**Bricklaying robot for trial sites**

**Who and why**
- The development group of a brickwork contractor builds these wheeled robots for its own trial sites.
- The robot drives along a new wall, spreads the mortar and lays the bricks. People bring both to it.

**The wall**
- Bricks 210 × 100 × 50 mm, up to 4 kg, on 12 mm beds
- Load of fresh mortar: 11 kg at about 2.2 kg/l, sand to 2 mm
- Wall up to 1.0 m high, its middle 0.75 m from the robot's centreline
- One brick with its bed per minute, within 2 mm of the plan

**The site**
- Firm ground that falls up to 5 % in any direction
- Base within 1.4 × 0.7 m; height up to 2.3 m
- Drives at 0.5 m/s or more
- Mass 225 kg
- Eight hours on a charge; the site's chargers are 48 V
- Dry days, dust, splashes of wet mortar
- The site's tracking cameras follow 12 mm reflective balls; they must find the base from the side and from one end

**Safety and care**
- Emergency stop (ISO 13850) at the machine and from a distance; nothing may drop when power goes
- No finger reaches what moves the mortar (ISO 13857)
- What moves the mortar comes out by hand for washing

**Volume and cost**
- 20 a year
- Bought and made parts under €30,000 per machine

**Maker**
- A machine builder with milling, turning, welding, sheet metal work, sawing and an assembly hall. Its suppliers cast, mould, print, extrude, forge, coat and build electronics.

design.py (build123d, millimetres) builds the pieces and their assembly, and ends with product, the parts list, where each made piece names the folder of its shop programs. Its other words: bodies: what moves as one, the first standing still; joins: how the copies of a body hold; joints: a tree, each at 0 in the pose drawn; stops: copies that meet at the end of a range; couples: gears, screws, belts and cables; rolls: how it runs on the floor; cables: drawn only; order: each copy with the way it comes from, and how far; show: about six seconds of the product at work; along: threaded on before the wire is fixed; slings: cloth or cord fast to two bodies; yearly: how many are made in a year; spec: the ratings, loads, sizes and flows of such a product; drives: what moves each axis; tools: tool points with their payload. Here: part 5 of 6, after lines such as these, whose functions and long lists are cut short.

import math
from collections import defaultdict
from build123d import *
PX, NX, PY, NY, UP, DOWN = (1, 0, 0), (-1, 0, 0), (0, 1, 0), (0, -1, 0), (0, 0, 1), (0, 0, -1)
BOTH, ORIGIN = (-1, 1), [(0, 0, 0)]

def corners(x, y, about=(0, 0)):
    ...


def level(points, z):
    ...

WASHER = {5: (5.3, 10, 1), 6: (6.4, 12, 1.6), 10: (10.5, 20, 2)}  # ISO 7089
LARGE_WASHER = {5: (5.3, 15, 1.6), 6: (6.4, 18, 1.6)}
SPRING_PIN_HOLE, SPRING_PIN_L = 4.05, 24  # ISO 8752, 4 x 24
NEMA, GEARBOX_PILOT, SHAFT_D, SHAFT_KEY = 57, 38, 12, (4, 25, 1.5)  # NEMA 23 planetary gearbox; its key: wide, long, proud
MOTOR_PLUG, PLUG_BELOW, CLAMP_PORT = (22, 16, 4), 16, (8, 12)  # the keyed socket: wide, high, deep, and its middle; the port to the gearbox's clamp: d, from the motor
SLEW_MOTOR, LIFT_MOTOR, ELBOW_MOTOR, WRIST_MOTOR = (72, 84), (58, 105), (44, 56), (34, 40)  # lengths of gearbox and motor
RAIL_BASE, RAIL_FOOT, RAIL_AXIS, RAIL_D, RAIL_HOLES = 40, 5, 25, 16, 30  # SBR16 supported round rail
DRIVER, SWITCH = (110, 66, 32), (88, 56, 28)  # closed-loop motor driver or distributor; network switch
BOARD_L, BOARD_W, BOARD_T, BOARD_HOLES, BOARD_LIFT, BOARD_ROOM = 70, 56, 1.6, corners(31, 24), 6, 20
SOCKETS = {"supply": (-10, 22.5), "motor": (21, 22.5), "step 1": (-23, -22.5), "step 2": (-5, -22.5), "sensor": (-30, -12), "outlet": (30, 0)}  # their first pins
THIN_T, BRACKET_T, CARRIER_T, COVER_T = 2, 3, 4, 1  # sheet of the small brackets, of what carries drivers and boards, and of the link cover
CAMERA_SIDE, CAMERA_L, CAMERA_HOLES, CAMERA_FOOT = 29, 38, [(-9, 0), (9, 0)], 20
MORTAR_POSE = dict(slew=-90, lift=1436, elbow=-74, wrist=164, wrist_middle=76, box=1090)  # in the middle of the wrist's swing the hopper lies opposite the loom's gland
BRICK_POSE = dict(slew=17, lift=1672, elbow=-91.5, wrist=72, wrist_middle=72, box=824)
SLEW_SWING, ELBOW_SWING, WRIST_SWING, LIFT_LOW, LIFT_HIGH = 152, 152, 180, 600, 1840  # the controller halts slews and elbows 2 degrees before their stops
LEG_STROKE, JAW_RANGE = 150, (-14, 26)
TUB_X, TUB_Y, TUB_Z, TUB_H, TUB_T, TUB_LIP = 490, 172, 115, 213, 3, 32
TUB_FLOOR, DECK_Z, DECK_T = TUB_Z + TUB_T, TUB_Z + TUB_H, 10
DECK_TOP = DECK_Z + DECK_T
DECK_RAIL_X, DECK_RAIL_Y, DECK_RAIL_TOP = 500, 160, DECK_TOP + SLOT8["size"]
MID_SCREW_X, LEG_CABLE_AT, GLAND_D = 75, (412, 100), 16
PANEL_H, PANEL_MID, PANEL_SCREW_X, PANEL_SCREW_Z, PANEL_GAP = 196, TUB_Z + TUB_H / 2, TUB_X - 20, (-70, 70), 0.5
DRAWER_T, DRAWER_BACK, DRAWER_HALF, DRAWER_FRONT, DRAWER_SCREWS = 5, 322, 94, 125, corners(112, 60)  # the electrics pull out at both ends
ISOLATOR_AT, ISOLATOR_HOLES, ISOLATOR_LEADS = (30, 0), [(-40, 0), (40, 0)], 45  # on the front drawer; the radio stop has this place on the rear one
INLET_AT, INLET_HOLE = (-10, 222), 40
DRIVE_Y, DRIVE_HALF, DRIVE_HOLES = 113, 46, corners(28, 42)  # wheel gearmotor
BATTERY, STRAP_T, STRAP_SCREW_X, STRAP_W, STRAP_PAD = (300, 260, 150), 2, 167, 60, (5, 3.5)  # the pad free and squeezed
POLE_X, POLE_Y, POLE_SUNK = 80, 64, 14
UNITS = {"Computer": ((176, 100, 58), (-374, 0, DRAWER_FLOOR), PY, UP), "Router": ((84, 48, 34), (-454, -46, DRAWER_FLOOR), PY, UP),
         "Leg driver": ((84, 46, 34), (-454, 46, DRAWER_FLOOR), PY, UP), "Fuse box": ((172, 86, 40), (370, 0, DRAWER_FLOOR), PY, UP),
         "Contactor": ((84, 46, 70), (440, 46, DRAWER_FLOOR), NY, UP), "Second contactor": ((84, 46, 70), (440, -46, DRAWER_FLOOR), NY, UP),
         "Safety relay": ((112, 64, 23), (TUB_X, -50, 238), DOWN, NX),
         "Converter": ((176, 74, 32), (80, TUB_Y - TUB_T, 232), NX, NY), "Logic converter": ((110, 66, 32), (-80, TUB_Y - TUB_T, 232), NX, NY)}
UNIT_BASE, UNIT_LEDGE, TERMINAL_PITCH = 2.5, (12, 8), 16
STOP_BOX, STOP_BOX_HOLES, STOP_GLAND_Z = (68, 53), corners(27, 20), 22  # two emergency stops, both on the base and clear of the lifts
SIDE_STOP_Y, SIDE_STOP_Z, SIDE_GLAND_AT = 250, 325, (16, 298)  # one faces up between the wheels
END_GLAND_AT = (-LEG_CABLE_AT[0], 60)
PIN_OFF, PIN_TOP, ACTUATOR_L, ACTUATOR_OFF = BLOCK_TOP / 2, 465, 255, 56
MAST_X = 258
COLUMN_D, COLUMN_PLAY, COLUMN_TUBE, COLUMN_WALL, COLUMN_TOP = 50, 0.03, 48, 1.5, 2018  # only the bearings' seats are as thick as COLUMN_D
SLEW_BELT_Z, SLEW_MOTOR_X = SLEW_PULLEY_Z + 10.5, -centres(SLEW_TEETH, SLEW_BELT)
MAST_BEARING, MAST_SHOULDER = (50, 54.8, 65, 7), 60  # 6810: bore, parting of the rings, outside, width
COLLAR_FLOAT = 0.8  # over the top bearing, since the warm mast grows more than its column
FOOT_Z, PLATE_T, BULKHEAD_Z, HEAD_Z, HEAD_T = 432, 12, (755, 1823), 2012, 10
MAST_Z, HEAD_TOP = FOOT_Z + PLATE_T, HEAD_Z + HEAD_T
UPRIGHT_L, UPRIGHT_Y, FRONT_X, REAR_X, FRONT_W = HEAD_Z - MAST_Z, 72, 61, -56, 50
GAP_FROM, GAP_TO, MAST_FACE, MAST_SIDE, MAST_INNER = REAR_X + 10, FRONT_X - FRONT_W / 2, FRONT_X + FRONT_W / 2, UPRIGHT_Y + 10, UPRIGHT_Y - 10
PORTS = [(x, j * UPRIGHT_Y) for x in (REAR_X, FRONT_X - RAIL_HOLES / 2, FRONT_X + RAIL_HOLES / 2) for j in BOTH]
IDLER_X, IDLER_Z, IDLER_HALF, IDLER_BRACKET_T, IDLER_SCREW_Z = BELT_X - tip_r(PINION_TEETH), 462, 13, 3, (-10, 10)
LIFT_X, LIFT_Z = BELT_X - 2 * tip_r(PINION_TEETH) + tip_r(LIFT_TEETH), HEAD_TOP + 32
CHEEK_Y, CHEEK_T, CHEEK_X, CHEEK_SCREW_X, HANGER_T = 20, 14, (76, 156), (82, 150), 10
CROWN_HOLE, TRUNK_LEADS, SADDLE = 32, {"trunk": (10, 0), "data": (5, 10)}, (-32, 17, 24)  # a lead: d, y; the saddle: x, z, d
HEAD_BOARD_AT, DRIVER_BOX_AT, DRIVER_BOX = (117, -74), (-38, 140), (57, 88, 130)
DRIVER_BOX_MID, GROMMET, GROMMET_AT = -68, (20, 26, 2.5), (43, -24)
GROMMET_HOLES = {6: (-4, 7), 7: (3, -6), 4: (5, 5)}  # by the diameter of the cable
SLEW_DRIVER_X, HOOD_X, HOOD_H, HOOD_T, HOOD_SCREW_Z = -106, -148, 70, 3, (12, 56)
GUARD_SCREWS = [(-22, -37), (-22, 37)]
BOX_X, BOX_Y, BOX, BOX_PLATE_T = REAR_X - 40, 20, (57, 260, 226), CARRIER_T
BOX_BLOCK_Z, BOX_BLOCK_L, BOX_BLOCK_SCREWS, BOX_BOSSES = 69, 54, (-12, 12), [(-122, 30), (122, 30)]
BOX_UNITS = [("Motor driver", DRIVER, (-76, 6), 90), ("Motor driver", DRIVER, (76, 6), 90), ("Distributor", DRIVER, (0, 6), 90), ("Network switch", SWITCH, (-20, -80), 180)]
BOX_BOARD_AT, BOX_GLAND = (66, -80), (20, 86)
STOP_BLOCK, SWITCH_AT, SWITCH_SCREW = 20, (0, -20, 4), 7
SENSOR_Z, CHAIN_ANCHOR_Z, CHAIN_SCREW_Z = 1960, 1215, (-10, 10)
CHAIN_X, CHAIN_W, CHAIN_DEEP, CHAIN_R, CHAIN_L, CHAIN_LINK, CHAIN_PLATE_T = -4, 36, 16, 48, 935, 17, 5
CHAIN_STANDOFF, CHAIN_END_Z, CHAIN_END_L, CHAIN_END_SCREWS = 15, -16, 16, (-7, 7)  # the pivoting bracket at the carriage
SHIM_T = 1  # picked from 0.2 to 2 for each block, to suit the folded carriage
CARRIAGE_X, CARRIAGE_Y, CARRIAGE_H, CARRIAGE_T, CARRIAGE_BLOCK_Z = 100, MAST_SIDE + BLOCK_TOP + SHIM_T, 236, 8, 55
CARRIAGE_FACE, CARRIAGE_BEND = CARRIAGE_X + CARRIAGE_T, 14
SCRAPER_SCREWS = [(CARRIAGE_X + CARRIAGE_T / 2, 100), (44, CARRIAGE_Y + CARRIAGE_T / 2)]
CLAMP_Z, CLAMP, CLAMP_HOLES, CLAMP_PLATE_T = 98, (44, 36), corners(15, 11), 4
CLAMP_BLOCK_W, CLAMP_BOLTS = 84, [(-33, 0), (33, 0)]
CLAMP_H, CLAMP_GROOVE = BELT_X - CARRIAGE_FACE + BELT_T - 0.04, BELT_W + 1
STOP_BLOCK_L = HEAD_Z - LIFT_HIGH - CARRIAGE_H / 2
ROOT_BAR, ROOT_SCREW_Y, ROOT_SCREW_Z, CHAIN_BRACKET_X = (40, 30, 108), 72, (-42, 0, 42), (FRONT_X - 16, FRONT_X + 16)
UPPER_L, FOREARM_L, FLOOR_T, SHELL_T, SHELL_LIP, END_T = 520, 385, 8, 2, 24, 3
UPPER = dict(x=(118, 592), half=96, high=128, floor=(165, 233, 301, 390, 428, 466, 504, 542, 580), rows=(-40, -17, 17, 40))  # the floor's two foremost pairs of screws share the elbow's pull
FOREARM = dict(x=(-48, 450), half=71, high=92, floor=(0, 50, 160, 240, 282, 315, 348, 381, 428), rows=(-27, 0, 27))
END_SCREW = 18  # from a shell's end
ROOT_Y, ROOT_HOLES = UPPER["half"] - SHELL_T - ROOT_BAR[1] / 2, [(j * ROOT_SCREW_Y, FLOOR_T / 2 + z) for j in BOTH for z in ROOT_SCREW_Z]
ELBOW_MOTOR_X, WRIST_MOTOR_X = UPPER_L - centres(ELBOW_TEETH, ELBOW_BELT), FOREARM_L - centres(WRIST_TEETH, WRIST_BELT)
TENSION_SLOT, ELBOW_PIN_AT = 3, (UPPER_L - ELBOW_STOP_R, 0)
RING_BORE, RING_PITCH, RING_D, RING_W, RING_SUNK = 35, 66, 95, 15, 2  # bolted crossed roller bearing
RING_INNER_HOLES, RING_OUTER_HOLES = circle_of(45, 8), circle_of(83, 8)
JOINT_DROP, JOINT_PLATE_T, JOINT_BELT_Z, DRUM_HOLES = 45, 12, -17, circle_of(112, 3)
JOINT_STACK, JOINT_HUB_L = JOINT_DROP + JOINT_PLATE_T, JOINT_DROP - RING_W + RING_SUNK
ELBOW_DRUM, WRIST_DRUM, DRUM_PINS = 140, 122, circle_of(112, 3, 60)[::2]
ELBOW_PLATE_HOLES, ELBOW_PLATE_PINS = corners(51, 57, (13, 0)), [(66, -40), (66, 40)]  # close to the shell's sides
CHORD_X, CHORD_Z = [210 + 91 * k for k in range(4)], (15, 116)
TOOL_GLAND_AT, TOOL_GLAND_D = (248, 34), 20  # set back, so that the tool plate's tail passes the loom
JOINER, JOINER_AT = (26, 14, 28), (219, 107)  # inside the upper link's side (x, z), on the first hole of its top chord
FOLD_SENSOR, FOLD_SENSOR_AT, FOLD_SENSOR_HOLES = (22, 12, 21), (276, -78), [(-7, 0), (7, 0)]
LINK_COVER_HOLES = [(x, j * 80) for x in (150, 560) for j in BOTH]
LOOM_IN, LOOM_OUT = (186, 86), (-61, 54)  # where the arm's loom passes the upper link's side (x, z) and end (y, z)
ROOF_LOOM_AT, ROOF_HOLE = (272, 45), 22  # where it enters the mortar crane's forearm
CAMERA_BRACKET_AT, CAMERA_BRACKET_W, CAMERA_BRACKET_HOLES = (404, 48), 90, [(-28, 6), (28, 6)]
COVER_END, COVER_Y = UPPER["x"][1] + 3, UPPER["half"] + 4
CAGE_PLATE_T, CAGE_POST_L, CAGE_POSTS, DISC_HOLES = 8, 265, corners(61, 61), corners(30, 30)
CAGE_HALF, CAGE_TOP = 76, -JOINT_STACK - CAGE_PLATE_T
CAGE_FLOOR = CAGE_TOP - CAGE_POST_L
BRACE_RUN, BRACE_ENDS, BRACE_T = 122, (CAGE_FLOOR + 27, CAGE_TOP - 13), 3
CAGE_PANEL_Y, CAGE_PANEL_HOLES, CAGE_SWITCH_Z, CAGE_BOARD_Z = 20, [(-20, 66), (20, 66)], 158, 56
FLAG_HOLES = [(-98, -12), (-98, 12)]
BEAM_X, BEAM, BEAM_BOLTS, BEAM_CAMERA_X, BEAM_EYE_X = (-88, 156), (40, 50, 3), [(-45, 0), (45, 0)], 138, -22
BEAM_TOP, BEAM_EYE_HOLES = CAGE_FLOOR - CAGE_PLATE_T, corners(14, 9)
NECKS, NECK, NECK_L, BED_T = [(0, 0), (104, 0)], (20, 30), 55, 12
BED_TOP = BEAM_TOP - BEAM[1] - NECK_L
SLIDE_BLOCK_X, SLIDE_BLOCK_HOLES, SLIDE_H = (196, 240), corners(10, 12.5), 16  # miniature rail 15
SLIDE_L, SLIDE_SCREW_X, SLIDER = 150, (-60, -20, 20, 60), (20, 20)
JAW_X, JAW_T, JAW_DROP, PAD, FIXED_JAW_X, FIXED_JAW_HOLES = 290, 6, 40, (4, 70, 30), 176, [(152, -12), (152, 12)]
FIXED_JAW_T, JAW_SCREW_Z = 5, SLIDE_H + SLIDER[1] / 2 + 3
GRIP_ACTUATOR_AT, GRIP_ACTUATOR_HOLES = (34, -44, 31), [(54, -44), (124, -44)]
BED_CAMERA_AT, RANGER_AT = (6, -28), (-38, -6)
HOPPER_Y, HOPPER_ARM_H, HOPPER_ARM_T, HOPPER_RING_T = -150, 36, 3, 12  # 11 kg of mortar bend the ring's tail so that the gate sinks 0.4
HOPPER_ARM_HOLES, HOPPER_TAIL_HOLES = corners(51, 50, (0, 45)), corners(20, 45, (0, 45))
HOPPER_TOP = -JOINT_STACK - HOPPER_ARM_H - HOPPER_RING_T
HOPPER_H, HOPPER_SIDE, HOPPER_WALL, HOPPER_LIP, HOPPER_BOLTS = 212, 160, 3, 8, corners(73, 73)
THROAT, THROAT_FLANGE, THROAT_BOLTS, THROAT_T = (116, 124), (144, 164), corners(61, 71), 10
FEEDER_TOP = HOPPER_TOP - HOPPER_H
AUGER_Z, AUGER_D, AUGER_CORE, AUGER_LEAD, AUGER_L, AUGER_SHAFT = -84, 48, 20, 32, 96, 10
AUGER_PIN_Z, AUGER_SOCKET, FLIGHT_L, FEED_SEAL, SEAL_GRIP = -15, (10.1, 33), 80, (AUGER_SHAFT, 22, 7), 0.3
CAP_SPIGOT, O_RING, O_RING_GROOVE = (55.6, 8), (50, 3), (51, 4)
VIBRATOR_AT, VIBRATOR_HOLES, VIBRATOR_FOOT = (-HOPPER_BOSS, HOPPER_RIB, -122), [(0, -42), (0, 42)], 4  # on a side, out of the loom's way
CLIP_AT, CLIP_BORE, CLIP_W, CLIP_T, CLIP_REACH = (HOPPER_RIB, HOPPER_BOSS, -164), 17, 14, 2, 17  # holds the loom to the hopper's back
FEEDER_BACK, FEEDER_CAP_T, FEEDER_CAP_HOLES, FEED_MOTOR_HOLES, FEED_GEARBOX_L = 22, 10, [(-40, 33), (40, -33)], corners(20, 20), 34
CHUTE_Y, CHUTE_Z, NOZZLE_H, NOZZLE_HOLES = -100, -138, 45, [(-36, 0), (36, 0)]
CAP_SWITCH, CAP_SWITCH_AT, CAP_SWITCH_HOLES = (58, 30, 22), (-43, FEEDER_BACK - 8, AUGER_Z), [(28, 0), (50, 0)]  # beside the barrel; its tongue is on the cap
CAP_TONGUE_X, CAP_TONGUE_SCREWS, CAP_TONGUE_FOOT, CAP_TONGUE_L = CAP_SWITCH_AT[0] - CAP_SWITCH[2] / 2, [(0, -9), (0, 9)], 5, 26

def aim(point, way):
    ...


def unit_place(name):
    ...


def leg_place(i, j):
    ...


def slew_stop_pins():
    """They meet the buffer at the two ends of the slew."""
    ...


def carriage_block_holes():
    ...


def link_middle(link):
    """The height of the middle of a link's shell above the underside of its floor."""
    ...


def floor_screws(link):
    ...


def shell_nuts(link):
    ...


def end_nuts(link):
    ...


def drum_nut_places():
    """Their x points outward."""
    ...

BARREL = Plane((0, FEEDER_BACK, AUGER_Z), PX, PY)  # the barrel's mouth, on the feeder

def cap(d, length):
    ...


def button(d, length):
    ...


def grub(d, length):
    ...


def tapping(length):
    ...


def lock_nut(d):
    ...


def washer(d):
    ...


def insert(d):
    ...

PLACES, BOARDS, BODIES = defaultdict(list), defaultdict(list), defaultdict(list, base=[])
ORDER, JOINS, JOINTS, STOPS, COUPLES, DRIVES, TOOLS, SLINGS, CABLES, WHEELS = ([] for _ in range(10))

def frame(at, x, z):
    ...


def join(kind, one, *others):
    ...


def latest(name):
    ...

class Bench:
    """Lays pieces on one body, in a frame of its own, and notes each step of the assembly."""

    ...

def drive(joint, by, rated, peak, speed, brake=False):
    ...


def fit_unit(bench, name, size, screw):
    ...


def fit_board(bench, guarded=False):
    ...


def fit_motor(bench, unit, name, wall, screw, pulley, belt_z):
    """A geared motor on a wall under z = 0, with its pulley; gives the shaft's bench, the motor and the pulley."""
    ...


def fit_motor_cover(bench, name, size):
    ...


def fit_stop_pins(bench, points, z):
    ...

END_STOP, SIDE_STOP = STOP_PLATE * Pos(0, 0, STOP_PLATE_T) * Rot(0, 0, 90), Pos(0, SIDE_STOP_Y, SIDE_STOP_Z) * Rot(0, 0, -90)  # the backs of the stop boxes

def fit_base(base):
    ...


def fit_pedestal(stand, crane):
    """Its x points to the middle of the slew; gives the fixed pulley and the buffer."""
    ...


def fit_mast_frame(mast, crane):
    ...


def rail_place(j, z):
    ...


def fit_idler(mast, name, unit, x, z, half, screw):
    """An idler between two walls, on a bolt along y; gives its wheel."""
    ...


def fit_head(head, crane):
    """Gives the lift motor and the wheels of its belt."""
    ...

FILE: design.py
def fit_mast_box(mast, crane, z):
    for j in BOTH:
        rows = [z + k * BOX_BLOCK_Z + u for k in BOTH for u in BOX_BLOCK_SCREWS]
        mast.slot_nuts(5, [(REAR_X, j * MAST_SIDE, u) for u in rows], (0, j, 0))
        mast.step([mast.lay("Box block", Pos(REAR_X - RAIL_HOLES / 2, j * (MAST_SIDE + 10), z + k * BOX_BLOCK_Z)) for k in BOTH], (0, j, 0), 30)
        mast.each(button(5, 25), [(REAR_X, j * (MAST_SIDE + 20), u) for u in rows], (0, j, 0))
        mast.slot_nuts(5, [(BOX_X, j * (MAST_SIDE + 10), z + k * BOX_BLOCK_Z) for k in BOTH], NX)
    box = mast.at(frame((BOX_X, BOX_Y, z), NY, NX))
    plate = box.aside(f"{crane} driver plate")
    join("snap", plate.put("Box plate"), plate.put("Box grommet", Pos(*BOX_GLAND, 0), DOWN))
    for name, size, at, turn in BOX_UNITS:
        fit_unit(plate.at(Location((*at, BOX_PLATE_T), turn)), name, size, cap(4, 6))
    fit_board(plate.at(Pos(*BOX_BOARD_AT, BOX_PLATE_T)))
    box.mount(plate)
    for name, z in ((washer(5), BOX_PLATE_T), (button(5, 10), BOX_PLATE_T + WASHER[5][2])):
        box.each(name, level(corners(MAST_SIDE + 10, BOX_BLOCK_Z, (BOX_Y, 0)), z), UP, 50)
    for k in BOTH:
        box.put("Box cover", Pos(0, 0, BOX_PLATE_T) * Rot(0, 0, 90 - 90 * k))
        for x, y in BOX_BOSSES:
            box.put(tapping(16), aim((k * x, k * y, 0), DOWN), [(0, 0, -18), (k * x, 0, 0)])


def fit_slew_drive(mast, crane, colours):
    fit_unit(mast.at(Pos(SLEW_DRIVER_X, 0, MAST_Z) * Rot(0, 0, 90)), "Motor driver", DRIVER, cap(4, 10))
    for j in BOTH:
        mast.slot_nuts(5, [(REAR_X, j * MAST_SIDE, MAST_Z + z) for z in HOOD_SCREW_Z], (0, j, 0))
    mast.put(f"{colours[0]} hood", Pos(0, 0, MAST_Z), NX, 110)
    for j in BOTH:
        for name, t in (("Large washer M5", 0), (button(5, 10), LARGE_WASHER[5][2])):
            mast.each(name, [(REAR_X, j * (MAST_SIDE + HOOD_T + t), MAST_Z + z) for z in HOOD_SCREW_Z], (0, j, 0))
    flange = mast.at(Pos(SLEW_MOTOR_X, 0, MAST_Z))
    _, motor, pinion = fit_motor(flange, "Slew", f"{crane} slew pinion", PLATE_T, cap(5, 20), "Pinion", SLEW_BELT_Z - MAST_Z)
    drive(mast.body, motor, 47, 60, 60, brake=True)  # 0.75 N m at 750 rpm x 75 x 0.85; the driver holds the peak to 500 N of the belt's 600
    return flange, pinion


def fit_crane(base, crane, i, pose, colours):
    """Gives the benches of the mast and of the upper link, with z = 0 on the underside of its floor."""
    stand = base.at(Pos(i * MAST_X, 0, 0))
    fixed, buffer = fit_pedestal(stand.at(Rot(0, 0, 90 * (i - 1))), crane)
    middle = 90 * (i - 1) - pose["slew"]
    mast = stand.joint(f"{crane} slew", "hinge", Rot(0, 0, pose["slew"]), (middle - SLEW_SWING, middle + SLEW_SWING))
    tower = mast.aside(f"{crane} mast")
    fit_mast_frame(tower, crane)
    pins = fit_stop_pins(tower, slew_stop_pins(), FOOT_Z)
    STOPS.extend({"joint": mast.body, "at": middle + j * SLEW_SWING, "between": [pin, buffer]} for j, pin in zip(BOTH, pins))
    flange, pinion = fit_slew_drive(tower, crane, colours)
    belt = mast.wind("Slew belt", Pos(0, 0, SLEW_BELT_Z))  # it is too short to pass over the foot plate, so it goes on before the mast
    mast.mount(tower, UP, COLUMN_TOP - DECK_TOP)
    COUPLES.append({"follows": f"{crane} slew pinion", "drive": mast.body, "between": [pinion, fixed], "belt": belt})
    flange = flange.on(mast)
    flange.put(f"{colours[1]} pinion guard", Pos(0, 0, -PLATE_T), NX)
    flange.each(tapping(25), level(GUARD_SCREWS, 0), UP)
    if colours[0] == "Red":
        fit_motor_cover(flange, "Slew motor cover", SLEW_MOTOR)
    join("press", latest("Slew motor"), flange.put("Motor plug", Pos(0, -NEMA / 2, sum(SLEW_MOTOR) - PLUG_BELOW), NY, 20))
    collar = mast.at(Pos(0, 0, BULKHEAD_Z[1] + MAST_BEARING[3] + COLLAR_FLOAT) * Rot(0, 0, 90), "base")
    collar.put("Column collar", travel=220)
    for j in BOTH:
        collar.each(grub(6, 8), [(0, j * ((COLUMN_D - COLUMN_PLAY) / 2 + 8), PLATE_T - MAST_BEARING[3] + 8)], (0, j, 0))

    lift = mast.joint(f"{crane} lift", "slide", Pos(0, 0, pose["lift"]), (LIFT_LOW - pose["lift"], LIFT_HIGH - pose["lift"]))
    lift.step([lift.lay("Rail block", rail_place(j, k * CARRIAGE_BLOCK_Z)) for j in BOTH for k in BOTH], UP, HEAD_Z + CARRIAGE_H / 2 - pose["lift"])
    head = mast.aside(f"{crane} head")
    motor, pulley, roller = fit_head(head, crane)
    mast.mount(head, UP, 150)
    mast.each(cap(5, 25), level(PORTS, HEAD_TOP), UP)
    brackets = []
    for j in BOTH:
        mast.slot_nuts(5, [(MAST_FACE, j * UPRIGHT_Y, IDLER_Z + z) for z in IDLER_SCREW_Z], PX)
        brackets.append(mast.put("Idler bracket", Pos(MAST_FACE, 0, IDLER_Z) * Rot(90 - 90 * j, 0, 0), PX))
        mast.each(button(5, 8), [(MAST_FACE + IDLER_BRACKET_T, j * UPRIGHT_Y, IDLER_Z + z) for z in IDLER_SCREW_Z], PX)
    idler = fit_idler(mast, f"{crane} idler", "Idler", IDLER_X, IDLER_Z, IDLER_HALF + IDLER_BRACKET_T, cap(6, 40))
    switch = mast.at(frame((MAST_FACE, -UPRIGHT_Y, SENSOR_Z), UP, PX))
    mast.slot_nuts(5, [(MAST_FACE, -UPRIGHT_Y, SENSOR_Z)], PX)
    switch.put("Switch holder")
    switch.each(cap(5, 10), [(0, 0, 5)], UP)
    switch.put("Proximity switch", Pos(SWITCH_AT))
    switch.each(tapping(16), [Vector(SWITCH_AT) + (SWITCH_SCREW, 0, 5)], UP)
    fit_mast_box(mast, crane, pose["box"])

    carriage = lift.put("Carriage", way=PX, travel=90)
    for j in BOTH:
        lift.step([lift.lay("Block shim", frame((FRONT_X, j * (CARRIAGE_Y - SHIM_T), k * CARRIAGE_BLOCK_Z), PX, (0, j, 0))) for k in BOTH], [(-55, 0, 0), (0, 150 * j, 0)])
        lift.each(button(5, 16), [(x, j * (CARRIAGE_Y + CARRIAGE_T), z) for x, z in carriage_block_holes()], (0, j, 0))
        lift.step([lift.lay("Rail scraper", Pos(0, 0, k * (CARRIAGE_H + THIN_T) / 2) * Rot(90 - 90 * j, 0, 0)) for k in BOTH], (0, j, 0))
    for k in BOTH:
        lift.each(button(4, 8), [(x, j * y, k * (CARRIAGE_H / 2 + THIN_T)) for j in BOTH for x, y in SCRAPER_SCREWS], (0, 0, k))
    z = HEAD_Z - STOP_BLOCK_L / 2
    mast.slot_nuts(5, [(MAST_FACE, UPRIGHT_Y, z)], PX)
    stop = mast.put("Stop block", Pos(MAST_FACE + STOP_BLOCK / 2, UPRIGHT_Y, z), PX)
    mast.each(button(5, 25), [(MAST_FACE + STOP_BLOCK, UPRIGHT_Y, z)], PX)
    STOPS.extend({"joint": lift.body, "at": end - pose["lift"], "between": [carriage, piece]} for end, piece in ((LIFT_LOW, brackets[0]), (LIFT_HIGH, stop)))
    lift.step([lift.lay("Root bar", Pos(CARRIAGE_FACE, j * ROOT_Y, FLOOR_T / 2) * Rot(90 - 90 * j, 0, 0)) for j in BOTH], PX)
    lift.each(washer(6), [(CARRIAGE_FACE + ROOT_BAR[0], y, z) for y, z in ROOT_HOLES], PX)
    lift.each(cap(6, 50), [(CARRIAGE_FACE + ROOT_BAR[0] + WASHER[6][2], y, z) for y, z in ROOT_HOLES], PX)
    clamps = [lift.at(frame((CARRIAGE_FACE, 0, k * CLAMP_Z), PY, PX)) for k in BOTH]
    blocks = [clamp.put("Clamp block") for clamp in clamps]
    for clamp in clamps:
        clamp.each(button(6, 16), level(CLAMP_BOLTS, CLAMP_H), UP)
    belt = mast.wind("Lift belt", Rot(90, 0, 0))
    for clamp in clamps:
        clamp.put("Clamp plate", Pos(0, 0, CLAMP_H))
        clamp.each(cap(4, 20), level(CLAMP_HOLES, CLAMP_H + CLAMP_PLATE_T), UP)
    COUPLES.append({"follows": f"{crane} lift pulley", "drive": lift.body, "between": [pulley, blocks[1]], "belt": belt})
    COUPLES.append({"follows": f"{crane} idler", "drive": f"{crane} lift pulley", "between": [idler, pulley], "belt": belt})
    COUPLES.append({"follows": f"{crane} back roller", "drive": f"{crane} lift pulley", "between": [roller, pulley], "belt": belt, "crossed": True})
    drive(lift.body, motor, 500, 950, 300, brake=True)  # 0.57 N m x 25 x 0.9 on a radius of 25.5; the peak is the gearbox's

    anchor, bracket = mast.at(frame((CHAIN_X, MAST_SIDE, CHAIN_ANCHOR_Z), PX, PY)), lift.at(frame((CHAIN_X, CARRIAGE_Y + CARRIAGE_T + CHAIN_STANDOFF, 0), PX, PY))
    mast.slot_nuts(5, [(REAR_X, MAST_SIDE, CHAIN_ANCHOR_Z + z) for z in CHAIN_SCREW_Z], PY)
    anchor.put("Chain anchor")
    anchor.each(button(5, 10), [(REAR_X - CHAIN_X, y, CHAIN_PLATE_T) for y in CHAIN_SCREW_Z], UP)
    bracket.each("Chain spacer", [(x - CHAIN_X, 0, -CHAIN_STANDOFF) for x in CHAIN_BRACKET_X], UP)
    bracket.put("Chain bracket")
    bracket.each(button(5, 30), [(x - CHAIN_X, 0, CHAIN_PLATE_T) for x in CHAIN_BRACKET_X], UP)
    SLINGS.append([mast.wind(f"{crane.title()} energy chain", Pos(CHAIN_X, 0, 0)), mast.body, lift.body])
    anchor.each(button(4, 6), [(0, y, CHAIN_PLATE_T + 2) for y in CHAIN_SCREW_Z], UP)
    bracket.each(button(4, 6), [(x, -CHAIN_END_Z, CHAIN_PLATE_T + 2) for x in CHAIN_END_SCREWS], UP)
    return mast, lift.at(Pos(0, 0, -UPPER["high"] / 2))


# ---------------------------------------------------------------- arm
def shell_screws(bench, link, x, length=10):
    for j in BOTH:
        bench.each(button(6, length), [(x, j * link["half"], link_middle(link) + z) for z in link["rows"]], (0, j, 0))


def fit_joint(link, size, crane, unit, reach, motor_x, angle, home, swing, plate, turn=0):
    """A link's floor with the next joint, which swings about its home angle; gives the bench of the joint's plate, with z = 0 on the floor's underside."""
    name, middle = f"{crane} {unit.lower()}", home - angle
    output = link.joint(name, "hinge", Pos(reach, 0, 0) * Rot(0, 0, angle), (middle - swing, middle + swing))
    floor, ring = link.aside(f"{name} floor"), Pos(0, 0, RING_SUNK - RING_W)
    floor.put("Upper floor" if size is UPPER else "Forearm floor")
    floor.step([floor.lay("Joint outer ring", Pos(reach, 0, 0) * ring), output.lay("Joint inner ring", ring)], DOWN, 20)
    floor.each(cap(4, 16), [(reach + x, y, RING_SUNK - RING_W + 4.4) for x, y in RING_OUTER_HOLES], DOWN)
    _, motor, pinion = fit_motor(floor.at(Pos(motor_x, 0, FLOOR_T) * Rot(0, 0, 90)), unit, f"{name} pinion", FLOOR_T, button(5, 16), "Arm pinion", JOINT_BELT_Z - FLOOR_T)
    pins = fit_stop_pins(floor, [ELBOW_PIN_AT], 0) if size is UPPER else []
    link.mount(floor, DOWN, size["high"])
    link.each("Low head screw M6x16" if size is UPPER else button(6, 16), level(floor_screws(size), 0), DOWN, 80)
    output.put("Joint hub", Pos(0, 0, -JOINT_DROP), DOWN)
    drum = output.aside(f"{name} pulley")
    carrier = drum.put(plate, Pos(0, 0, -JOINT_STACK))
    pulley = drum.put(f"{unit} pulley", Pos(0, 0, -JOINT_DROP) * Rot(0, 0, turn))
    join("press", carrier, *drum.at(Rot(0, 0, turn)).each("Spring pin", level(DRUM_PINS, SPRING_PIN_L - JOINT_STACK), DOWN, 30))
    for place in drum_nut_places():
        drum.at(Pos(0, 0, -JOINT_DROP) * Rot(0, 0, turn) * place).put("Drum nut", way=PX, travel=25)
    drum.at(Rot(0, 0, turn)).each(cap(4, 20), level(DRUM_HOLES, -JOINT_STACK), DOWN)
    output.mount(drum, DOWN)
    output.each(cap(4, 55), level(RING_INNER_HOLES, -JOINT_STACK), DOWN)
    COUPLES.append({"follows": f"{name} pinion", "drive": name, "between": [pinion, pulley], "belt": link.wind(f"{unit} belt", Pos(reach, 0, JOINT_BELT_Z))})
    STOPS.extend({"joint": name, "at": middle + j * swing, "between": [pulley, pin]} for pin in pins for j in BOTH)
    # The elbow's brake gives 40 N m at the joint: it halts the full hopper in 8 degrees, and a 10 degree slope asks 16 N m of it
    drive(name, motor, *((25, 42, 90) if unit == "Elbow" else (7, 10, 120)), brake=True)  # 0.6 N m x 50 x 0.85, and 0.42 N m x 20 x 0.85, at speed
    return output


def fit_arm(upper, crane, pose, plate, turn, loom_in_roof=False):
    """Gives the benches of the forearm and the tool."""
    (x0, x1), mid = UPPER["x"], link_middle(UPPER)
    upper.clinched("Upper shell", shell_nuts(UPPER), way=PX)
    upper.put("Cable joiner", Pos(JOINER_AT[0], SHELL_T - UPPER["half"], JOINER_AT[1]), [(0, 60, 0), (0, 0, -UPPER["high"])])
    upper.each(button(4, 8), [(CHORD_X[0], -UPPER["half"], CHORD_Z[1])], NY)
    shell_screws(upper, UPPER, x0 + END_SCREW, 12)
    upper.clinched("Upper end", end_nuts(UPPER), Pos(x1, 0, mid), PX)
    shell_screws(upper, UPPER, x1 - END_SCREW)
    elbow = fit_joint(upper, UPPER, crane, "Elbow", UPPER_L, ELBOW_MOTOR_X, pose["elbow"], 0, ELBOW_SWING, "Elbow plate")
    sensor = upper.at(frame((*FOLD_SENSOR_AT, 0), PX, DOWN))  # it sees the folded forearm; the base drives only then
    sensor.put("Fold sensor", travel=30)
    sensor.each(button(3, 25), level(FOLD_SENSOR_HOLES, FOLD_SENSOR[2]), UP)
    forearm = elbow.at(Pos(0, 0, -JOINT_STACK - FOREARM["high"]))
    link = forearm.clinched("Forearm shell", shell_nuts(FOREARM), way=DOWN)
    join("press", link, *forearm.each("Spring pin", level(ELBOW_PLATE_PINS, FOREARM["high"] + JOINT_PLATE_T), DOWN, 30))
    roof = FOREARM["high"] - SHELL_T
    forearm.inside("Large washer M5", level(ELBOW_PLATE_HOLES, roof), DOWN)  # they back the thin roof, by which the forearm hangs
    forearm.each(cap(5, 12), level(ELBOW_PLATE_HOLES, roof - LARGE_WASHER[5][2]), DOWN, FOREARM["high"] + 10)
    if loom_in_roof:
        join("snap", link, forearm.put("Roof grommet", aim((*ROOF_LOOM_AT, FOREARM["high"]), DOWN), UP, 10))
    for i, x in zip(BOTH, FOREARM["x"]):
        forearm.clinched("Forearm end", end_nuts(FOREARM), Pos(x, 0, link_middle(FOREARM)) * Rot(0, 0, 90 - 90 * i), (i, 0, 0))
        shell_screws(forearm, FOREARM, x - i * END_SCREW)
    return forearm, fit_joint(forearm, FOREARM, crane, "Wrist", FOREARM_L, WRIST_MOTOR_X, pose["wrist"], pose["wrist_middle"], WRIST_SWING, plate, turn)

# ---------------------------------------------------------------- tools
def fit_jaws(bed):
    """z = 0 is the top of the jaw bed."""
    under, grip = -BED_T, -BED_T - JAW_DROP + PAD[2] / 2
    bed.put("Jaw bed", Pos(0, 0, under))
    for name, (x, y) in (("Camera", BED_CAMERA_AT), ("Range sensor", RANGER_AT)):
        bed.put(name, Pos(x, y, under) * Rot(180, 0, 0), DOWN)
        bed.each(cap(4, 20), [(x + u, y, 0) for u, _ in CAMERA_HOLES], UP)
    fixed = bed.put("Fixed jaw", Pos(FIXED_JAW_X, 0, under), DOWN)
    bed.each(cap(5, 16), level(FIXED_JAW_HOLES, under - FIXED_JAW_T), DOWN)
    join("glue", fixed, bed.put("Red jaw pad", frame((FIXED_JAW_X, 0, grip), UP, PX), PX))
    flipped = lambda x: Pos(x, 0, SLIDE_H) * Rot(180, 0, 0)
    bed.step([bed.lay("Slide block", flipped(x)) for x in SLIDE_BLOCK_X])
    bed.each(button(3, 16), [(x + u, v, under) for x in SLIDE_BLOCK_X for u, v in SLIDE_BLOCK_HOLES], DOWN)
    jaw = bed.joint("jaw", "slide", Rot(0, 90, 0), JAW_RANGE).at(Rot(0, -90, 0))
    slide, middle = jaw.aside("jaw slide"), JAW_X - SLIDE_L / 2
    slide.put("Slider", Pos(middle, 0, SLIDE_H))
    slide.put("Slide rail", flipped(middle), DOWN)
    slide.each(cap(3, 12), [(middle + x, 0, SLIDE_H - 5.5) for x in SLIDE_SCREW_X], DOWN)
    jaw.mount(slide, PX, SLIDE_L)
    ram = bed.step([bed.lay("Grip actuator", Pos(GRIP_ACTUATOR_AT)), jaw.lay("Grip rod", Pos(GRIP_ACTUATOR_AT))])
    bed.each(cap(5, 20), level(GRIP_ACTUATOR_HOLES, under), DOWN)
    moving = jaw.put("Moving jaw", Pos(JAW_X, 0, 0), PX)
    jaw.each(cap(4, 12), [(JAW_X + JAW_T, j * 5, JAW_SCREW_Z) for j in BOTH], PX)
    jaw.each(cap(6, 16), [(JAW_X + JAW_T, *GRIP_ACTUATOR_AT[1:])], PX)
    join("glue", moving, jaw.put("Black jaw pad", frame((JAW_X, 0, grip), UP, NX), NX, 30))
    drive("jaw", ram, 150, 220, 50, brake=True)
    TOOLS.append({"on": fixed, "at": bed.point(((FIXED_JAW_X + JAW_X) / 2, 0, grip)), "payload_kg": 4})


def fit_gripper(tool):
    cage = tool.aside("cage")
    cage.put("Cage plate", Pos(0, 0, CAGE_TOP))
    cage.step([cage.lay("Cage post", Pos(x, y, CAGE_FLOOR)) for x, y in CAGE_POSTS], DOWN)
    cage.each(button(8, 25), level(CAGE_POSTS, -JOINT_STACK), UP)
    tool.mount(cage, DOWN)
    tool.each(cap(5, 16), level(DISC_HOLES, CAGE_TOP), DOWN)
    head = tool.aside("gripper head")
    head.put("Grip beam", Pos(0, 0, BEAM_TOP))
    head.put("Camera", frame((BEAM_CAMERA_X, CAMERA_FOOT, BEAM_TOP + CAMERA_SIDE / 2), PX, NY))
    head.each(cap(4, 10), [(BEAM_CAMERA_X + x, 0, BEAM_TOP - BEAM[2]) for x, _ in CAMERA_HOLES], DOWN, 65)
    head.put("Cage plate", Pos(0, 0, BEAM_TOP))
    head.each(cap(5, 10), level(BEAM_BOLTS, BEAM_TOP - BEAM[2]), DOWN, 65)
    head.put("Cable guard", Pos(0, 0, BEAM_TOP), DOWN)
    head.each(cap(4, 10), level(FLAG_HOLES, BEAM_TOP - BRACKET_T), DOWN)
    head.step([head.lay("Neck", Pos(x, y, BED_TOP)) for x, y in NECKS], DOWN)
    head.each(cap(6, 16), level(NECKS, BEAM_TOP - BEAM[1] + BEAM[2]), UP, 80)
    panel = head.aside("gripper panel").at(Pos(0, 0, CAGE_FLOOR))
    panel.put("Cage panel")
    fit_unit(panel.at(frame((0, CAGE_PANEL_Y, CAGE_SWITCH_Z), DOWN, NY)), "Network switch", SWITCH, cap(4, 6))
    fit_board(panel.at(frame((0, CAGE_PANEL_Y, CAGE_BOARD_Z), PX, NY)))
    head.mount(panel)
    head.each(cap(4, 12), level(CAGE_PANEL_HOLES, CAGE_FLOOR + CARRIER_T), UP)
    tool.mount(head, DOWN, 230)
    tool.each(button(8, 25), level(CAGE_POSTS, BEAM_TOP), DOWN)
    bed = tool.aside("jaws").at(Pos(0, 0, BED_TOP))
    fit_jaws(bed)
    tool.mount(bed, DOWN, 80)
    tool.each(cap(6, 25), level(NECKS, BED_TOP - BED_T), DOWN)
    ends = [(i * BRACE_RUN / 2, z) for i, z in zip(BOTH, BRACE_ENDS)]
    for k in range(4):
        side = tool.at(Rot(0, 0, 90 * k))
        side.slot_nuts(6, [(x, -CAGE_HALF, z) for x, z in ends], NY)
        side.put("Brace", frame((0, -CAGE_HALF, sum(BRACE_ENDS) / 2), (BRACE_RUN, 0, BRACE_ENDS[1] - BRACE_ENDS[0]), NY), NY)
        for name, t in (("Large washer M6", 0), (button(6, 12), LARGE_WASHER[6][2])):
            side.each(name, [(x, -CAGE_HALF - BRACE_T - t, z) for x, z in ends], NY)


def fit_hopper(tool):
    arm = tool.aside("hopper arm")
    arm.put("Hopper arm", Pos(0, 0, -JOINT_STACK))
    arm.put("Hopper ring", Pos(0, 0, HOPPER_TOP), DOWN)
    arm.each(cap(6, 25), level(HOPPER_TAIL_HOLES, HOPPER_TOP), DOWN)
    arm.each(lock_nut(6), level(HOPPER_TAIL_HOLES, HOPPER_TOP + HOPPER_RING_T + HOPPER_ARM_T), UP, 45)
    tool.mount(arm, DOWN)
    tool.each(cap(5, 12), level(HOPPER_ARM_HOLES, -JOINT_STACK - HOPPER_ARM_T), DOWN)
    vessel = tool.aside("hopper").at(Pos(0, HOPPER_Y, FEEDER_TOP))
    hopper = vessel.put("Hopper", Pos(0, 0, HOPPER_H))
    feeder = vessel.put("Feeder", way=DOWN)
    vessel.each(cap(5, 30), level(THROAT_BOLTS, -THROAT_T), DOWN)
    for x, y in THROAT_BOLTS:
        vessel.put(lock_nut(5), Pos(x, y, THROAT_T), [(0, 0, 11), (x, y, 0)])
    vessel.put("Nozzle", Pos(0, CHUTE_Y, CHUTE_Z), DOWN)
    vessel.each(tapping(19), [(x, CHUTE_Y + y, CHUTE_Z + 6) for x, y in NOZZLE_HOLES], UP)
    wall = vessel.at(Pos(0, 0, HOPPER_H) * frame(VIBRATOR_AT, NY, NX))  # the vibrator runs with the auger, so that stiff mortar flows only then
    join("press", hopper, *wall.each(insert(5), level(VIBRATOR_HOLES, 0), UP))
    wall.put("Vibrator")
    wall.each(cap(5, 12), level(VIBRATOR_HOLES, VIBRATOR_FOOT), UP)
    clip = vessel.at(Pos(0, 0, HOPPER_H) * frame(CLIP_AT, NX, PY))
    join("press", hopper, *clip.each(insert(5), ORIGIN, UP))
    clip.put("Loom clip")
    clip.each(button(5, 10), [(0, 0, CLIP_T)], UP)
    barrel = vessel.at(BARREL.location)
    join("glue", feeder, barrel.put("Barrel liner", travel=AUGER_L + 10))
    join("press", feeder, *barrel.each(insert(5), level(FEEDER_CAP_HOLES, 0), UP))
    switch = vessel.at(frame(CAP_SWITCH_AT, NY, NX))  # it cuts the auger motor's feed when the cap lifts
    join("press", feeder, *switch.each(insert(5), level(CAP_SWITCH_HOLES, 0), UP))
    switch.put("Cap switch")
    switch.each(cap(5, 30), level(CAP_SWITCH_HOLES, CAP_SWITCH[2]), UP)
    feed, outer = barrel.aside("feed drive"), Pos(0, 0, FEEDER_CAP_T)  # it comes out by hand for washing
    screw = feed.joint("auger", "hinge")
    lid = feed.put("Feeder cap")
    join("press", lid, feed.put("Feeder seal", Pos(0, 0, -CAP_SPIGOT[1]), DOWN), *feed.each(insert(4), level(FEED_MOTOR_HOLES, FEEDER_CAP_T), UP))
    feed.put("Cap O-ring", Pos(0, 0, -CAP_SPIGOT[1] / 2), DOWN, 20)
    tongue = feed.at(Pos(CAP_TONGUE_X, 0, 0))
    tongue.put("Cap tongue", way=DOWN, travel=30)
    tongue.each(cap(4, 16), level(CAP_TONGUE_SCREWS, FEEDER_CAP_T), UP)
    motor = feed.step([feed.lay("Feed gearbox", outer), feed.lay("Feed motor", outer), screw.lay("Feed shaft", outer)])
    feed.each(cap(4, 40), level(FEED_MOTOR_HOLES, FEEDER_CAP_T + FEED_GEARBOX_L), UP)
    rotor = screw.aside("auger with its flight")
    core = rotor.put("Auger")
    join("weld", core, rotor.put("Auger flight", way=DOWN, travel=AUGER_L))
    screw.mount(rotor, DOWN)
    join("press", core, screw.put("Spring pin", aim((-SPRING_PIN_L / 2, 0, AUGER_PIN_Z), PX), PX, 30))
    barrel.mount(feed, UP, AUGER_L + 10)
    barrel.each("Wing screw", level(FEEDER_CAP_HOLES, FEEDER_CAP_T), UP)
    tool.mount(vessel, DOWN)
    rim = tool.at(Pos(0, HOPPER_Y, HOPPER_TOP))
    for x, y in HOPPER_BOLTS:
        rim.put(cap(5, 25), aim((x, y, -HOPPER_LIP), DOWN), [(0, 0, -37), (x, y, 0)])
    rim.each("Dome nut M5", level(HOPPER_BOLTS, HOPPER_RING_T), UP, 18)
    drive("auger", motor[::2], 3.5, 5.5, 240)  # the peak is what the vibrator leaves of the bridge's 3.1 A; it feeds about 1.2 litres a minute
    TOOLS.append({"on": hopper, "at": vessel.point((0, 0, HOPPER_H / 2)), "payload_kg": 11})


BASE = Bench("base", Location(), ORDER)
fit_base(BASE)

MORTAR_MAST, MORTAR_UPPER = fit_crane(BASE, "mortar", -1, MORTAR_POSE, ("Red", "Red"))
MORTAR_FOREARM, MORTAR_TOOL = fit_arm(MORTAR_UPPER, "mortar", MORTAR_POSE, "Tool plate", 90, loom_in_roof=True)
SKIN = MORTAR_UPPER.aside("link cover")
join("snap", SKIN.put("Link cover", Pos(0, 0, UPPER["high"])),
     SKIN.put("Loom grommet", aim((COVER_END + COVER_T / 2, *LOOM_OUT), NX), PX, 10),
     SKIN.put("Loom grommet", aim((LOOM_IN[0], COVER_Y + COVER_T / 2, LOOM_IN[1]), NY), PY, 10))
MORTAR_UPPER.mount(SKIN, UP, 140)
MORTAR_UPPER.each(button(4, 6), level(LINK_COVER_HOLES, UPPER["high"] + COVER_T), UP)
MORTAR_FOREARM.each("Tool gland", [(*TOOL_GLAND_AT, 0)], DOWN, 12)
LOOKOUT = MORTAR_FOREARM.at(Pos(*CAMERA_BRACKET_AT, FOREARM["high"]))
LOOKOUT.put("Camera bracket")
LOOKOUT.each(button(4, 8), level(CAMERA_BRACKET_HOLES, THIN_T), UP)
LOOKOUT.put("Camera", frame((0, -13, 21), PX, NY), NY)
LOOKOUT.each(button(4, 8), [(x, -11, 21) for x, _ in CAMERA_HOLES], PY)
fit_hopper(MORTAR_TOOL)

BRICK_MAST, BRICK_UPPER = fit_crane(BASE, "brick", 1, BRICK_POSE, ("Black", "Grey"))
BRICK_FOREARM, BRICK_TOOL = fit_arm(BRICK_UPPER, "brick", BRICK_POSE, "Tool disc", 0)
fit_gripper(BRICK_TOOL)


# ================================================================ cables
# Rails:
#   48 V, 80 A fuse   battery > isolator > fuse box: logic converter (5 A fuse) and charging inlet (25 A)
#   48 V drives       isolator > two contactors in series > fuse box: 4 wheel motors at 18 A peak (20 A each), the converter (15 A), and 2 trunks at
#                     18 A peak (20 A each) > the distributor in each mast box > slew, lift, elbow and wrist drivers (10 A each). It drives, levels or
#                     builds, one at a time
#   24 V drives, 20 A converter > fuse box > leg driver (4 x 3 A, 15 A fuse) and the trunks > distributors > the boards' bridges (3.1 and 1.5 A, 5 A fuses)
#   24 V logic, 5 A   logic converter > computer and router (2 A); fuse box > safety relay, radio stop and coils (0.9 A) and the trunks > distributors >
#                     controller boards, sensors and network switches with their cameras (1.2 A in all, 2 A fuses). A stop leaves it on
#   48 V PoE          stepped up in each network switch: 15 W, of which a camera takes 3
#   3.3 V, 0.5 A      made on each controller board
# Loads:
#   wheel motor, encoder, brake      driver in the motor; 48 V and CAN in its lead from the fuse box
#   leg actuator, end switches       leg driver; leg lead through the deck
#   slew motor, encoder, brake       driver under the hood; slew lead; run by the head board
#   lift motor, encoder, brake       driver under the head plate; lift lead; run by the head board
#   elbow and wrist: the same        two drivers in the mast box; a lead each through the energy chain; run by the board in the box
#   each of these eight drivers      its feed from the distributor, and one lead to its board: step, direction and enable out; alarm and, by RS-485,
#                                    the absolute position back
#   proximity switch                 input of the head board; switch lead
#   fold sensor                      limit input of the elbow driver; three cores of the elbow lead, which branch off in the cable joiner
#   auger motor and vibrator         bridge on the board in the mortar mast's box, whose current tells of a jam; tool lead through the chain
#   safety switch at the auger's cap in series with the auger motor; its two cores branch off the tool lead under the loom's clip
#   jaw actuator, range sensor       bridge and input of the board in the cage, whose current tells of a gripped brick; their own leads
#   network switches                 in the mast boxes: a 24 V lead from the distributor; in the cage: a 24 V lead from the board's fused outlet
#   cameras                          data and supply (PoE) in one Ethernet lead each, from the switch in the mortar mast's box or in the cage
#   two stop buttons, radio stop     in series on both channels of the safety relay. It switches only the two contactors' coils and watches
#                                    their mirror contacts; both drive rails drop and all brakes close. Only the transmitter resets it
POWER, MINUS, LOOM, DATA = "red rubber", "black rubber", "#141415 rubber", "#2f7fc4 rubber"


def cable(d, finish, *runs):
    """Each run is a bench with the points that the cable passes on it."""
    stations = [(bench.body, Vector(bench.point(p))) for bench, *points in runs for p in points]
    legs = [(b - a).normalized() for (_, a), (_, b) in zip(stations, stations[1:])]
    ways = [(a + b).normalized() for a, b in zip(legs[:1] + legs, legs + legs[-1:])]
    CABLES.append({"d": d, "finish": finish, "through": [[body, [round(v, 1) for v in p], [round(v, 3) for v in way]] for (body, p), way in zip(stations, ways)]})


def plug(name, along, rise=30, row=-1):
    """A terminal in a boxed unit's row, and a point so far above it."""
    (_, wide, high), (ledge, sunk) = UNITS[name][0], UNIT_LEDGE
    return [(unit_place(name) * Pos(along, row * (wide - ledge) / 2, high - sunk + z)).position for z in (0, rise)]


def side_plug(name, along, reach=26):
    """The same for a lead that leaves in the plane of the unit."""
    (_, wide, high), (ledge, sunk) = UNITS[name][0], UNIT_LEDGE
    return [(unit_place(name) * Pos(along, ledge - wide / 2 - y, high - sunk / 2)).position for y in (0, reach)]


def wire_base():
    # Leads that leave a drawer are 200 longer, so that it pulls out wired; drawn without these loops
    pole, low, high = TUB_Z + BATTERY[2] - POLE_SUNK + 6, DECK_Z - 44, DECK_Z - 18
    outlet = lambda i, y, z: [(i * (TUB_X + x), i * (ISOLATOR_AT[0] + y), PANEL_MID + ISOLATOR_AT[1] + ISOLATOR_LEADS + z) for x in (DRAWER_T, -14)]
    fuse = lambda k, rise=40: plug("Fuse box", k * TERMINAL_PITCH, rise)
    lane = lambda k, *xs: [*plug("Fuse box", k * TERMINAL_PITCH, 80, 1), *[(x, k * TERMINAL_PITCH, z) for x, z in ((319, low - 14), *((x, low) for x in (284, *xs)))]]
    cable(9, POWER, (BASE, (POLE_X + 9, POLE_Y, pole), (150, POLE_Y, pole), (240, 70, pole), (300, 75, 262), (345, 76, 282), (400, 56, 292), (448, 36, 278), *outlet(1, 4, 7)[::-1]))
    cable(9, POWER, (BASE, *outlet(1, 6, -5), (444, 46, 252), *plug("Contactor", -18, 36)[::-1]))
    cable(9, POWER, (BASE, *plug("Contactor", 18, 8), (423, 20, 213), (423, 0, 221), (423, -20, 213), *plug("Second contactor", -18, 8)[::-1]))
    cable(9, POWER, (BASE, *plug("Second contactor", 20, 10), (420, -59, 216), (414, -41, 224), (408, -23, 215), *fuse(-1, 38)[::-1]))
    cable(6, POWER, (BASE, *outlet(1, -8, 0), (432, 18, 256), *fuse(1, 60)[::-1]))
    cable(9, MINUS, (BASE, *lane(-3, 240), (170, -POLE_Y + 2, pole + 4), (130, -POLE_Y, pole), (POLE_X + 9, -POLE_Y, pole)))
    cable(8, LOOM, (BASE, *lane(-4, 200), (60, -120, low + 4), (8, -150, low - 2), *[(INLET_AT[0], -156, INLET_AT[1] + INLET_HOLE / 2 + z) for z in (16, 0)]))
    cable(8, LOOM, (BASE, *lane(4, 220), (160, 100, low + 14), (122, 134, low + 14), *side_plug("Converter", -30, 18)[::-1]))
    cable(6, LOOM, (BASE, *lane(3, 60), (-10, 100, low + 10), (-48, 134, low + 10), *side_plug("Logic converter", -20, 18)[::-1]))
    cable(5, POWER, (BASE, *side_plug("Logic converter", 20, 18), (-112, 134, low + 8), (-180, 84, low + 4), (-270, 62, 262), (-318, 60, 232), *plug("Computer", 60)[::-1]))
    for j in BOTH:
        lead = lambda i: [(i * 400, j * (DRIVE_Y - y), 250) for y in (44, 29)]
        cable(9, LOOM, (BASE, *fuse(2.5 * j, 30), (399, j * 42, 218), (398, j * 51, 240), *lead(1)))
        cable(9, LOOM, (BASE, *lane(2 * j, 200, -200, -310), (-376, j * 40, 266), *lead(-1)))
    cable(4, DATA, (BASE, *lane(-1, 200, -200, -280), (-320, -20, 254), *plug("Computer", -28)[::-1]))
    cable(6, LOOM, (BASE, *lane(1, 200, -200, -350), (-420, 20, 250), *plug("Leg driver", -16, 40)[::-1]))
    cable(5, DATA, (BASE, *plug("Computer", -56, 20), (-380, -58, 215), *plug("Router", -14, 45)[::-1]))
    cable(4, POWER, (BASE, *plug("Computer", -14, 20), (-380, -20, 215), *plug("Router", 20, 45)[::-1]))
    cable(4, POWER, (BASE, *plug("Safety relay", -10, 14), (424, -10, 244), *fuse(0, 56)[::-1]))
    cable(4, LOOM, (BASE, *plug("Safety relay", 4, 14), (444, 0, 232), (430, 36, 222), *plug("Contactor", 0, 16)[::-1]))
    cable(4, LOOM, (BASE, *plug("Safety relay", 14, 14), (434, -38, 218), *plug("Second contactor", 0, 14)[::-1]))
    cable(5, LOOM, (BASE, *outlet(-1, 0, 0), (-420, -50, 294), (-330, -60, high), (-200, -60, high), (200, -60, high), (340, -60, high), (420, -40, 280), *plug("Safety relay", -20, 16)[::-1]))
    from_box = lambda place: [(place * Pos(0, STOP_BOX[0] / 2 + reach, STOP_GLAND_Z)).position for reach in (16, 22)]
    x, z = SIDE_GLAND_AT
    cable(5, LOOM, (BASE, *from_box(SIDE_STOP), (76, 240, 338), (76, 226, 314), (52, 220, z), (x + 8, 212, z), *[(x, TUB_Y + y, z) for y in (20, 0, -12)], (24, 132, 308), (40, 102, 319), (70, 62, 320),
                    (130, 0, 320), (200, -32, 308), (280, -36, 302), (380, -34, 300), *plug("Safety relay", -28, 16)[::-1]))
    x, y = END_GLAND_AT
    cable(5, LOOM, (BASE, *from_box(END_STOP), (-540, 48, 357), (-514, 58, 358), (-492, y, 363), (-472, y, 378), (-450, y, 384), (-430, y, 383), (x - 3, y, 372), *[(x, y, DECK_TOP + z) for z in (17, -8)],
                    (x + 4, y - 6, 312), (-392, 30, 302), (-340, -20, 302), (-280, -28, 302), (-170, -26, 302), (280, -24, 302), (380, -24, 300), *plug("Safety relay", -36, 16)[::-1]))
    for i in BOTH:
        for j in BOTH:
            x, y = i * LEG_CABLE_AT[0], j * LEG_CABLE_AT[1]
            across = [(-404, 62 + 4 * j, 272), (-300, 80 + 4 * j, high), (-200, 80 + 4 * j, high), (240, 80 + 4 * j, high), (300, 80 + 4 * j, high), (386, 24 + j * 66, high)] if i > 0 else [(-452, 16 + 42 * j, 232), (-424, j * 76, 284)]
            # Tied down to the deck rail, it passes under the slew's pinion guard and rises only beyond its swing
            round_the_swing = [(x + u * i, y + v * j, DECK_RAIL_TOP + z) for u, v, z in ((0, 6, 2), (0, 20, 8), (2, 48, 4), (10, 70, 8), (28, 82, 20), (52, 78, 32))]
            cable(6, LOOM, (BASE, *plug("Leg driver", 8 + 7 * i + 3.5 * j), *across, *[(x, y, DECK_TOP + z) for z in (-20, -8, 16)], *round_the_swing),
                  (BASE.at(leg_place(i, j)), (-104, 0, 420), (-106, 0, 505), (-62, 0, 556), (-14, 0, 515), (-4, 0, PIN_TOP - 14)))


def plugged(board, name):
    """The run from a socket of a controller board out over the board's edge."""
    x, y = SOCKETS[name]
    end = Vector(x, y, BOARD_LIFT + BOARD_T + 6)
    return board, end, end + ((-14, 0, 7) if name == "sensor" else (0, math.copysign(14, y), 7))


def switch_port(box, y):
    """The run from a socket of the network switch in a mast box, away from the plate."""
    return [(-120, y, box - 58), (-134, y, box - 53)]


def wire_mast(mast, upper, i, pose):
    """The two cables in the column, and the leads on the mast. The distributor's terminals lie in a row at x = -125, y = -7."""
    x, box, inside, (head_board, box_board) = i * MAST_X, pose["box"], REAR_X + 1, BOARDS[mast.body]
    down_the_back = lambda y: [(-84, y, 2020), (-66, y, 1960), (inside, y, 1900), (inside, y, 1860), (inside, y, box + 200), (inside, y, box + 160), (-66, y, box + 114)]
    into_box = lambda y: [(-97, y, box + 92), (-130, y - 3, box + 82), (-145, 0.8 * y - 7, box + 56), (-142, 0.4 * y - 7, box + 32 + y), (-125, -7, box + 26 + y)]
    up_the_column = lambda y: [(x, y, z) for z in (DECK_TOP + 6, 420, 1940, 1980)]
    out_of_column = lambda y: [(0, y, HEAD_TOP - 6), (0, y, HEAD_TOP + 6), (-10, y, 2048), (-32, y, 2056), (-64, y, 2048)]
    gland = lambda d, z: Vector(*DRIVER_BOX_AT, HEAD_Z - DRIVER_BOX[2] + z) + GROMMET_AT + GROMMET_HOLES[d]
    d, y = TRUNK_LEADS["trunk"]
    start = [*plug("Fuse box", 4 * TERMINAL_PITCH, 30), (384, 50, 232), (344, 16, 290), (290, 0, 308)] if i > 0 else [*plug("Fuse box", 0, 80, 1), (319, 0, 270), (284, 0, 284), (200, 0, 284), (-170, 0, 284), (-236, 0, 302)]
    cable(d, LOOM, (BASE, *start, *up_the_column(y)), (mast, *out_of_column(y), *down_the_back(0), *into_box(0)))
    d, y = TRUNK_LEADS["data"]
    start = [*plug("Router", 4 + 5 * i, 60), (-390, 5 * i - 12, 268)] + ([(-300, 24, 300), (-200, 24, 300), (170, y, 300), (240, y, 312)] if i > 0 else [(-284, y, 308)])
    cable(d, LOOM, (BASE, *start, *up_the_column(y)), (mast, *out_of_column(y), *down_the_back(8), (-97, 8, box + 92), (-128, 10, box + 88), (-146, 26, box + 58), (-141, 36, box + 14), (-139, 36, box - 14), (-140, 36, box - 38), *switch_port(box, 36)[::-1]))
    cable(5, POWER, plugged(head_board, "supply"), (mast, (40, -96, 2036), (-20, -72, 2044), (-76, -36, 2048), (-92, -10, 2016), *down_the_back(-8)[1:], *into_box(-8)))
    cable(4, LOOM, plugged(head_board, "sensor"), (mast, (126, -130, 2016), (116, -100, 1996), (100, -58, 1992), (94, -52, SENSOR_Z + 12)))
    over_guard = lambda y: [(172, y, 2056), (150, y, 2066), (80, y, 2064), (-20, y + 20, 2056), (-72, y + 52, 2040)]
    cable(4, LOOM, plugged(head_board, "step 1"), (mast, *over_guard(-92), (-92, -10, 2000), (-70, 24, 1950), (-30, 52, 1900), (4, 74, 1862), (10, 104, 1850), gland(4, -6), gland(4, 14), (10, 146, 1922), (5, 164, 1943), (-10, 167, 1946)))
    cable(4, LOOM, plugged(head_board, "step 2"), (mast, *over_guard(-82), (-86, -34, 2000), (-71, -38, 1920), (-71, -38, 1880), (-71, -38, 640), (-71, -38, 600), (-72, 8, 545), (-73, 9, MAST_Z + HOOD_H), (-79, 14, MAST_Z + 24)))
    cable(6, POWER, (mast, *into_box(14)[::-1], (-74, 22, box + 130), (-72, 26, box + 180), (-72, 26, box + 220), (-72, 26, 1810), (-72, 26, 1850), (-52, 32, 1892), (-20, 52, 1896), (-4, 78, 1866), (1, 108, 1850), gland(6, -8), gland(6, 12), (1, 150, 1912), (2, 166, 1926), (-10, 167, 1928)))
    lift_plug = CHEEK_Y + CHEEK_T + sum(LIFT_MOTOR) - PLUG_BELOW
    cable(7, LOOM, (mast, (-10, 167, 1965), (6, 162, 1962), (8, 120, 1935), gland(7, 14), gland(7, -6), (9, 106, 1860), (16, 92, 1850), (26, 86, 1868), (28, 100, 1910), (28, 120, 1990), (44, 166, 2046), (66, lift_plug, LIFT_Z), (LIFT_X - NEMA / 2 + 4, lift_plug, LIFT_Z)))
    cable(7, LOOM, (mast, (-125, -7, box + 9), (-140, -14, box + 14), (-145, -26, box + 46), (-130, -22, box + 80), (-98, -18, box + 86), (-78, -20, box + 60), (-73, -46, box - 40), (-73, -46, box - 80), (-73, -46, 600), (-77, -6, 545), (-78, 0, MAST_Z + HOOD_H), (-79, 0, MAST_Z + 24)))
    lead_in = MAST_Z + sum(SLEW_MOTOR) - PLUG_BELOW - 20
    cable(7, LOOM, (mast, (-79, -24, MAST_Z + 24), (-80, -34, MAST_Z + 42), (-94, -58, MAST_Z + 36), (-122, -62, MAST_Z + 16), (-152, -61, MAST_Z + 13), (-180, -52, MAST_Z + 34), (-188, -41, MAST_Z + 74), (SLEW_MOTOR_X, -37, lead_in - 14), (SLEW_MOTOR_X, -37, lead_in)))
    for y, z in ((-83, box - 6), (69, box - 13)):
        cable(5, POWER, (mast, (-125, -7, z), (-143, -7 + y / 8, z), (-148, 0.7 * y, z), (-139, y, z), (-125, y, z)))
    cable(5, POWER, plugged(box_board, "supply")[:2], (mast, (-132, -35, box - 55), (-145, -26, box - 42), (-141, -12, box - 27), (-125, -7, box - 22)))
    cable(4, POWER, (mast, (-125, -7, box - 30), (-137, -6, box - 32), (-143, 6, box - 42), *switch_port(box, 16)[::-1]))
    for name, y in (("step 1", 69), ("step 2", -83)):
        socket_y = BOX_Y - BOX_BOARD_AT[0] - SOCKETS[name][0]
        cable(4, LOOM, plugged(box_board, name)[:2], (mast, (-132, 0.9 * socket_y + 0.1 * y, box - 100), (-145, (socket_y + y) / 2, box - 84), (-148, 0.95 * y, box - 52), (-140, y, box - 30), (-125, y, box - 26)))
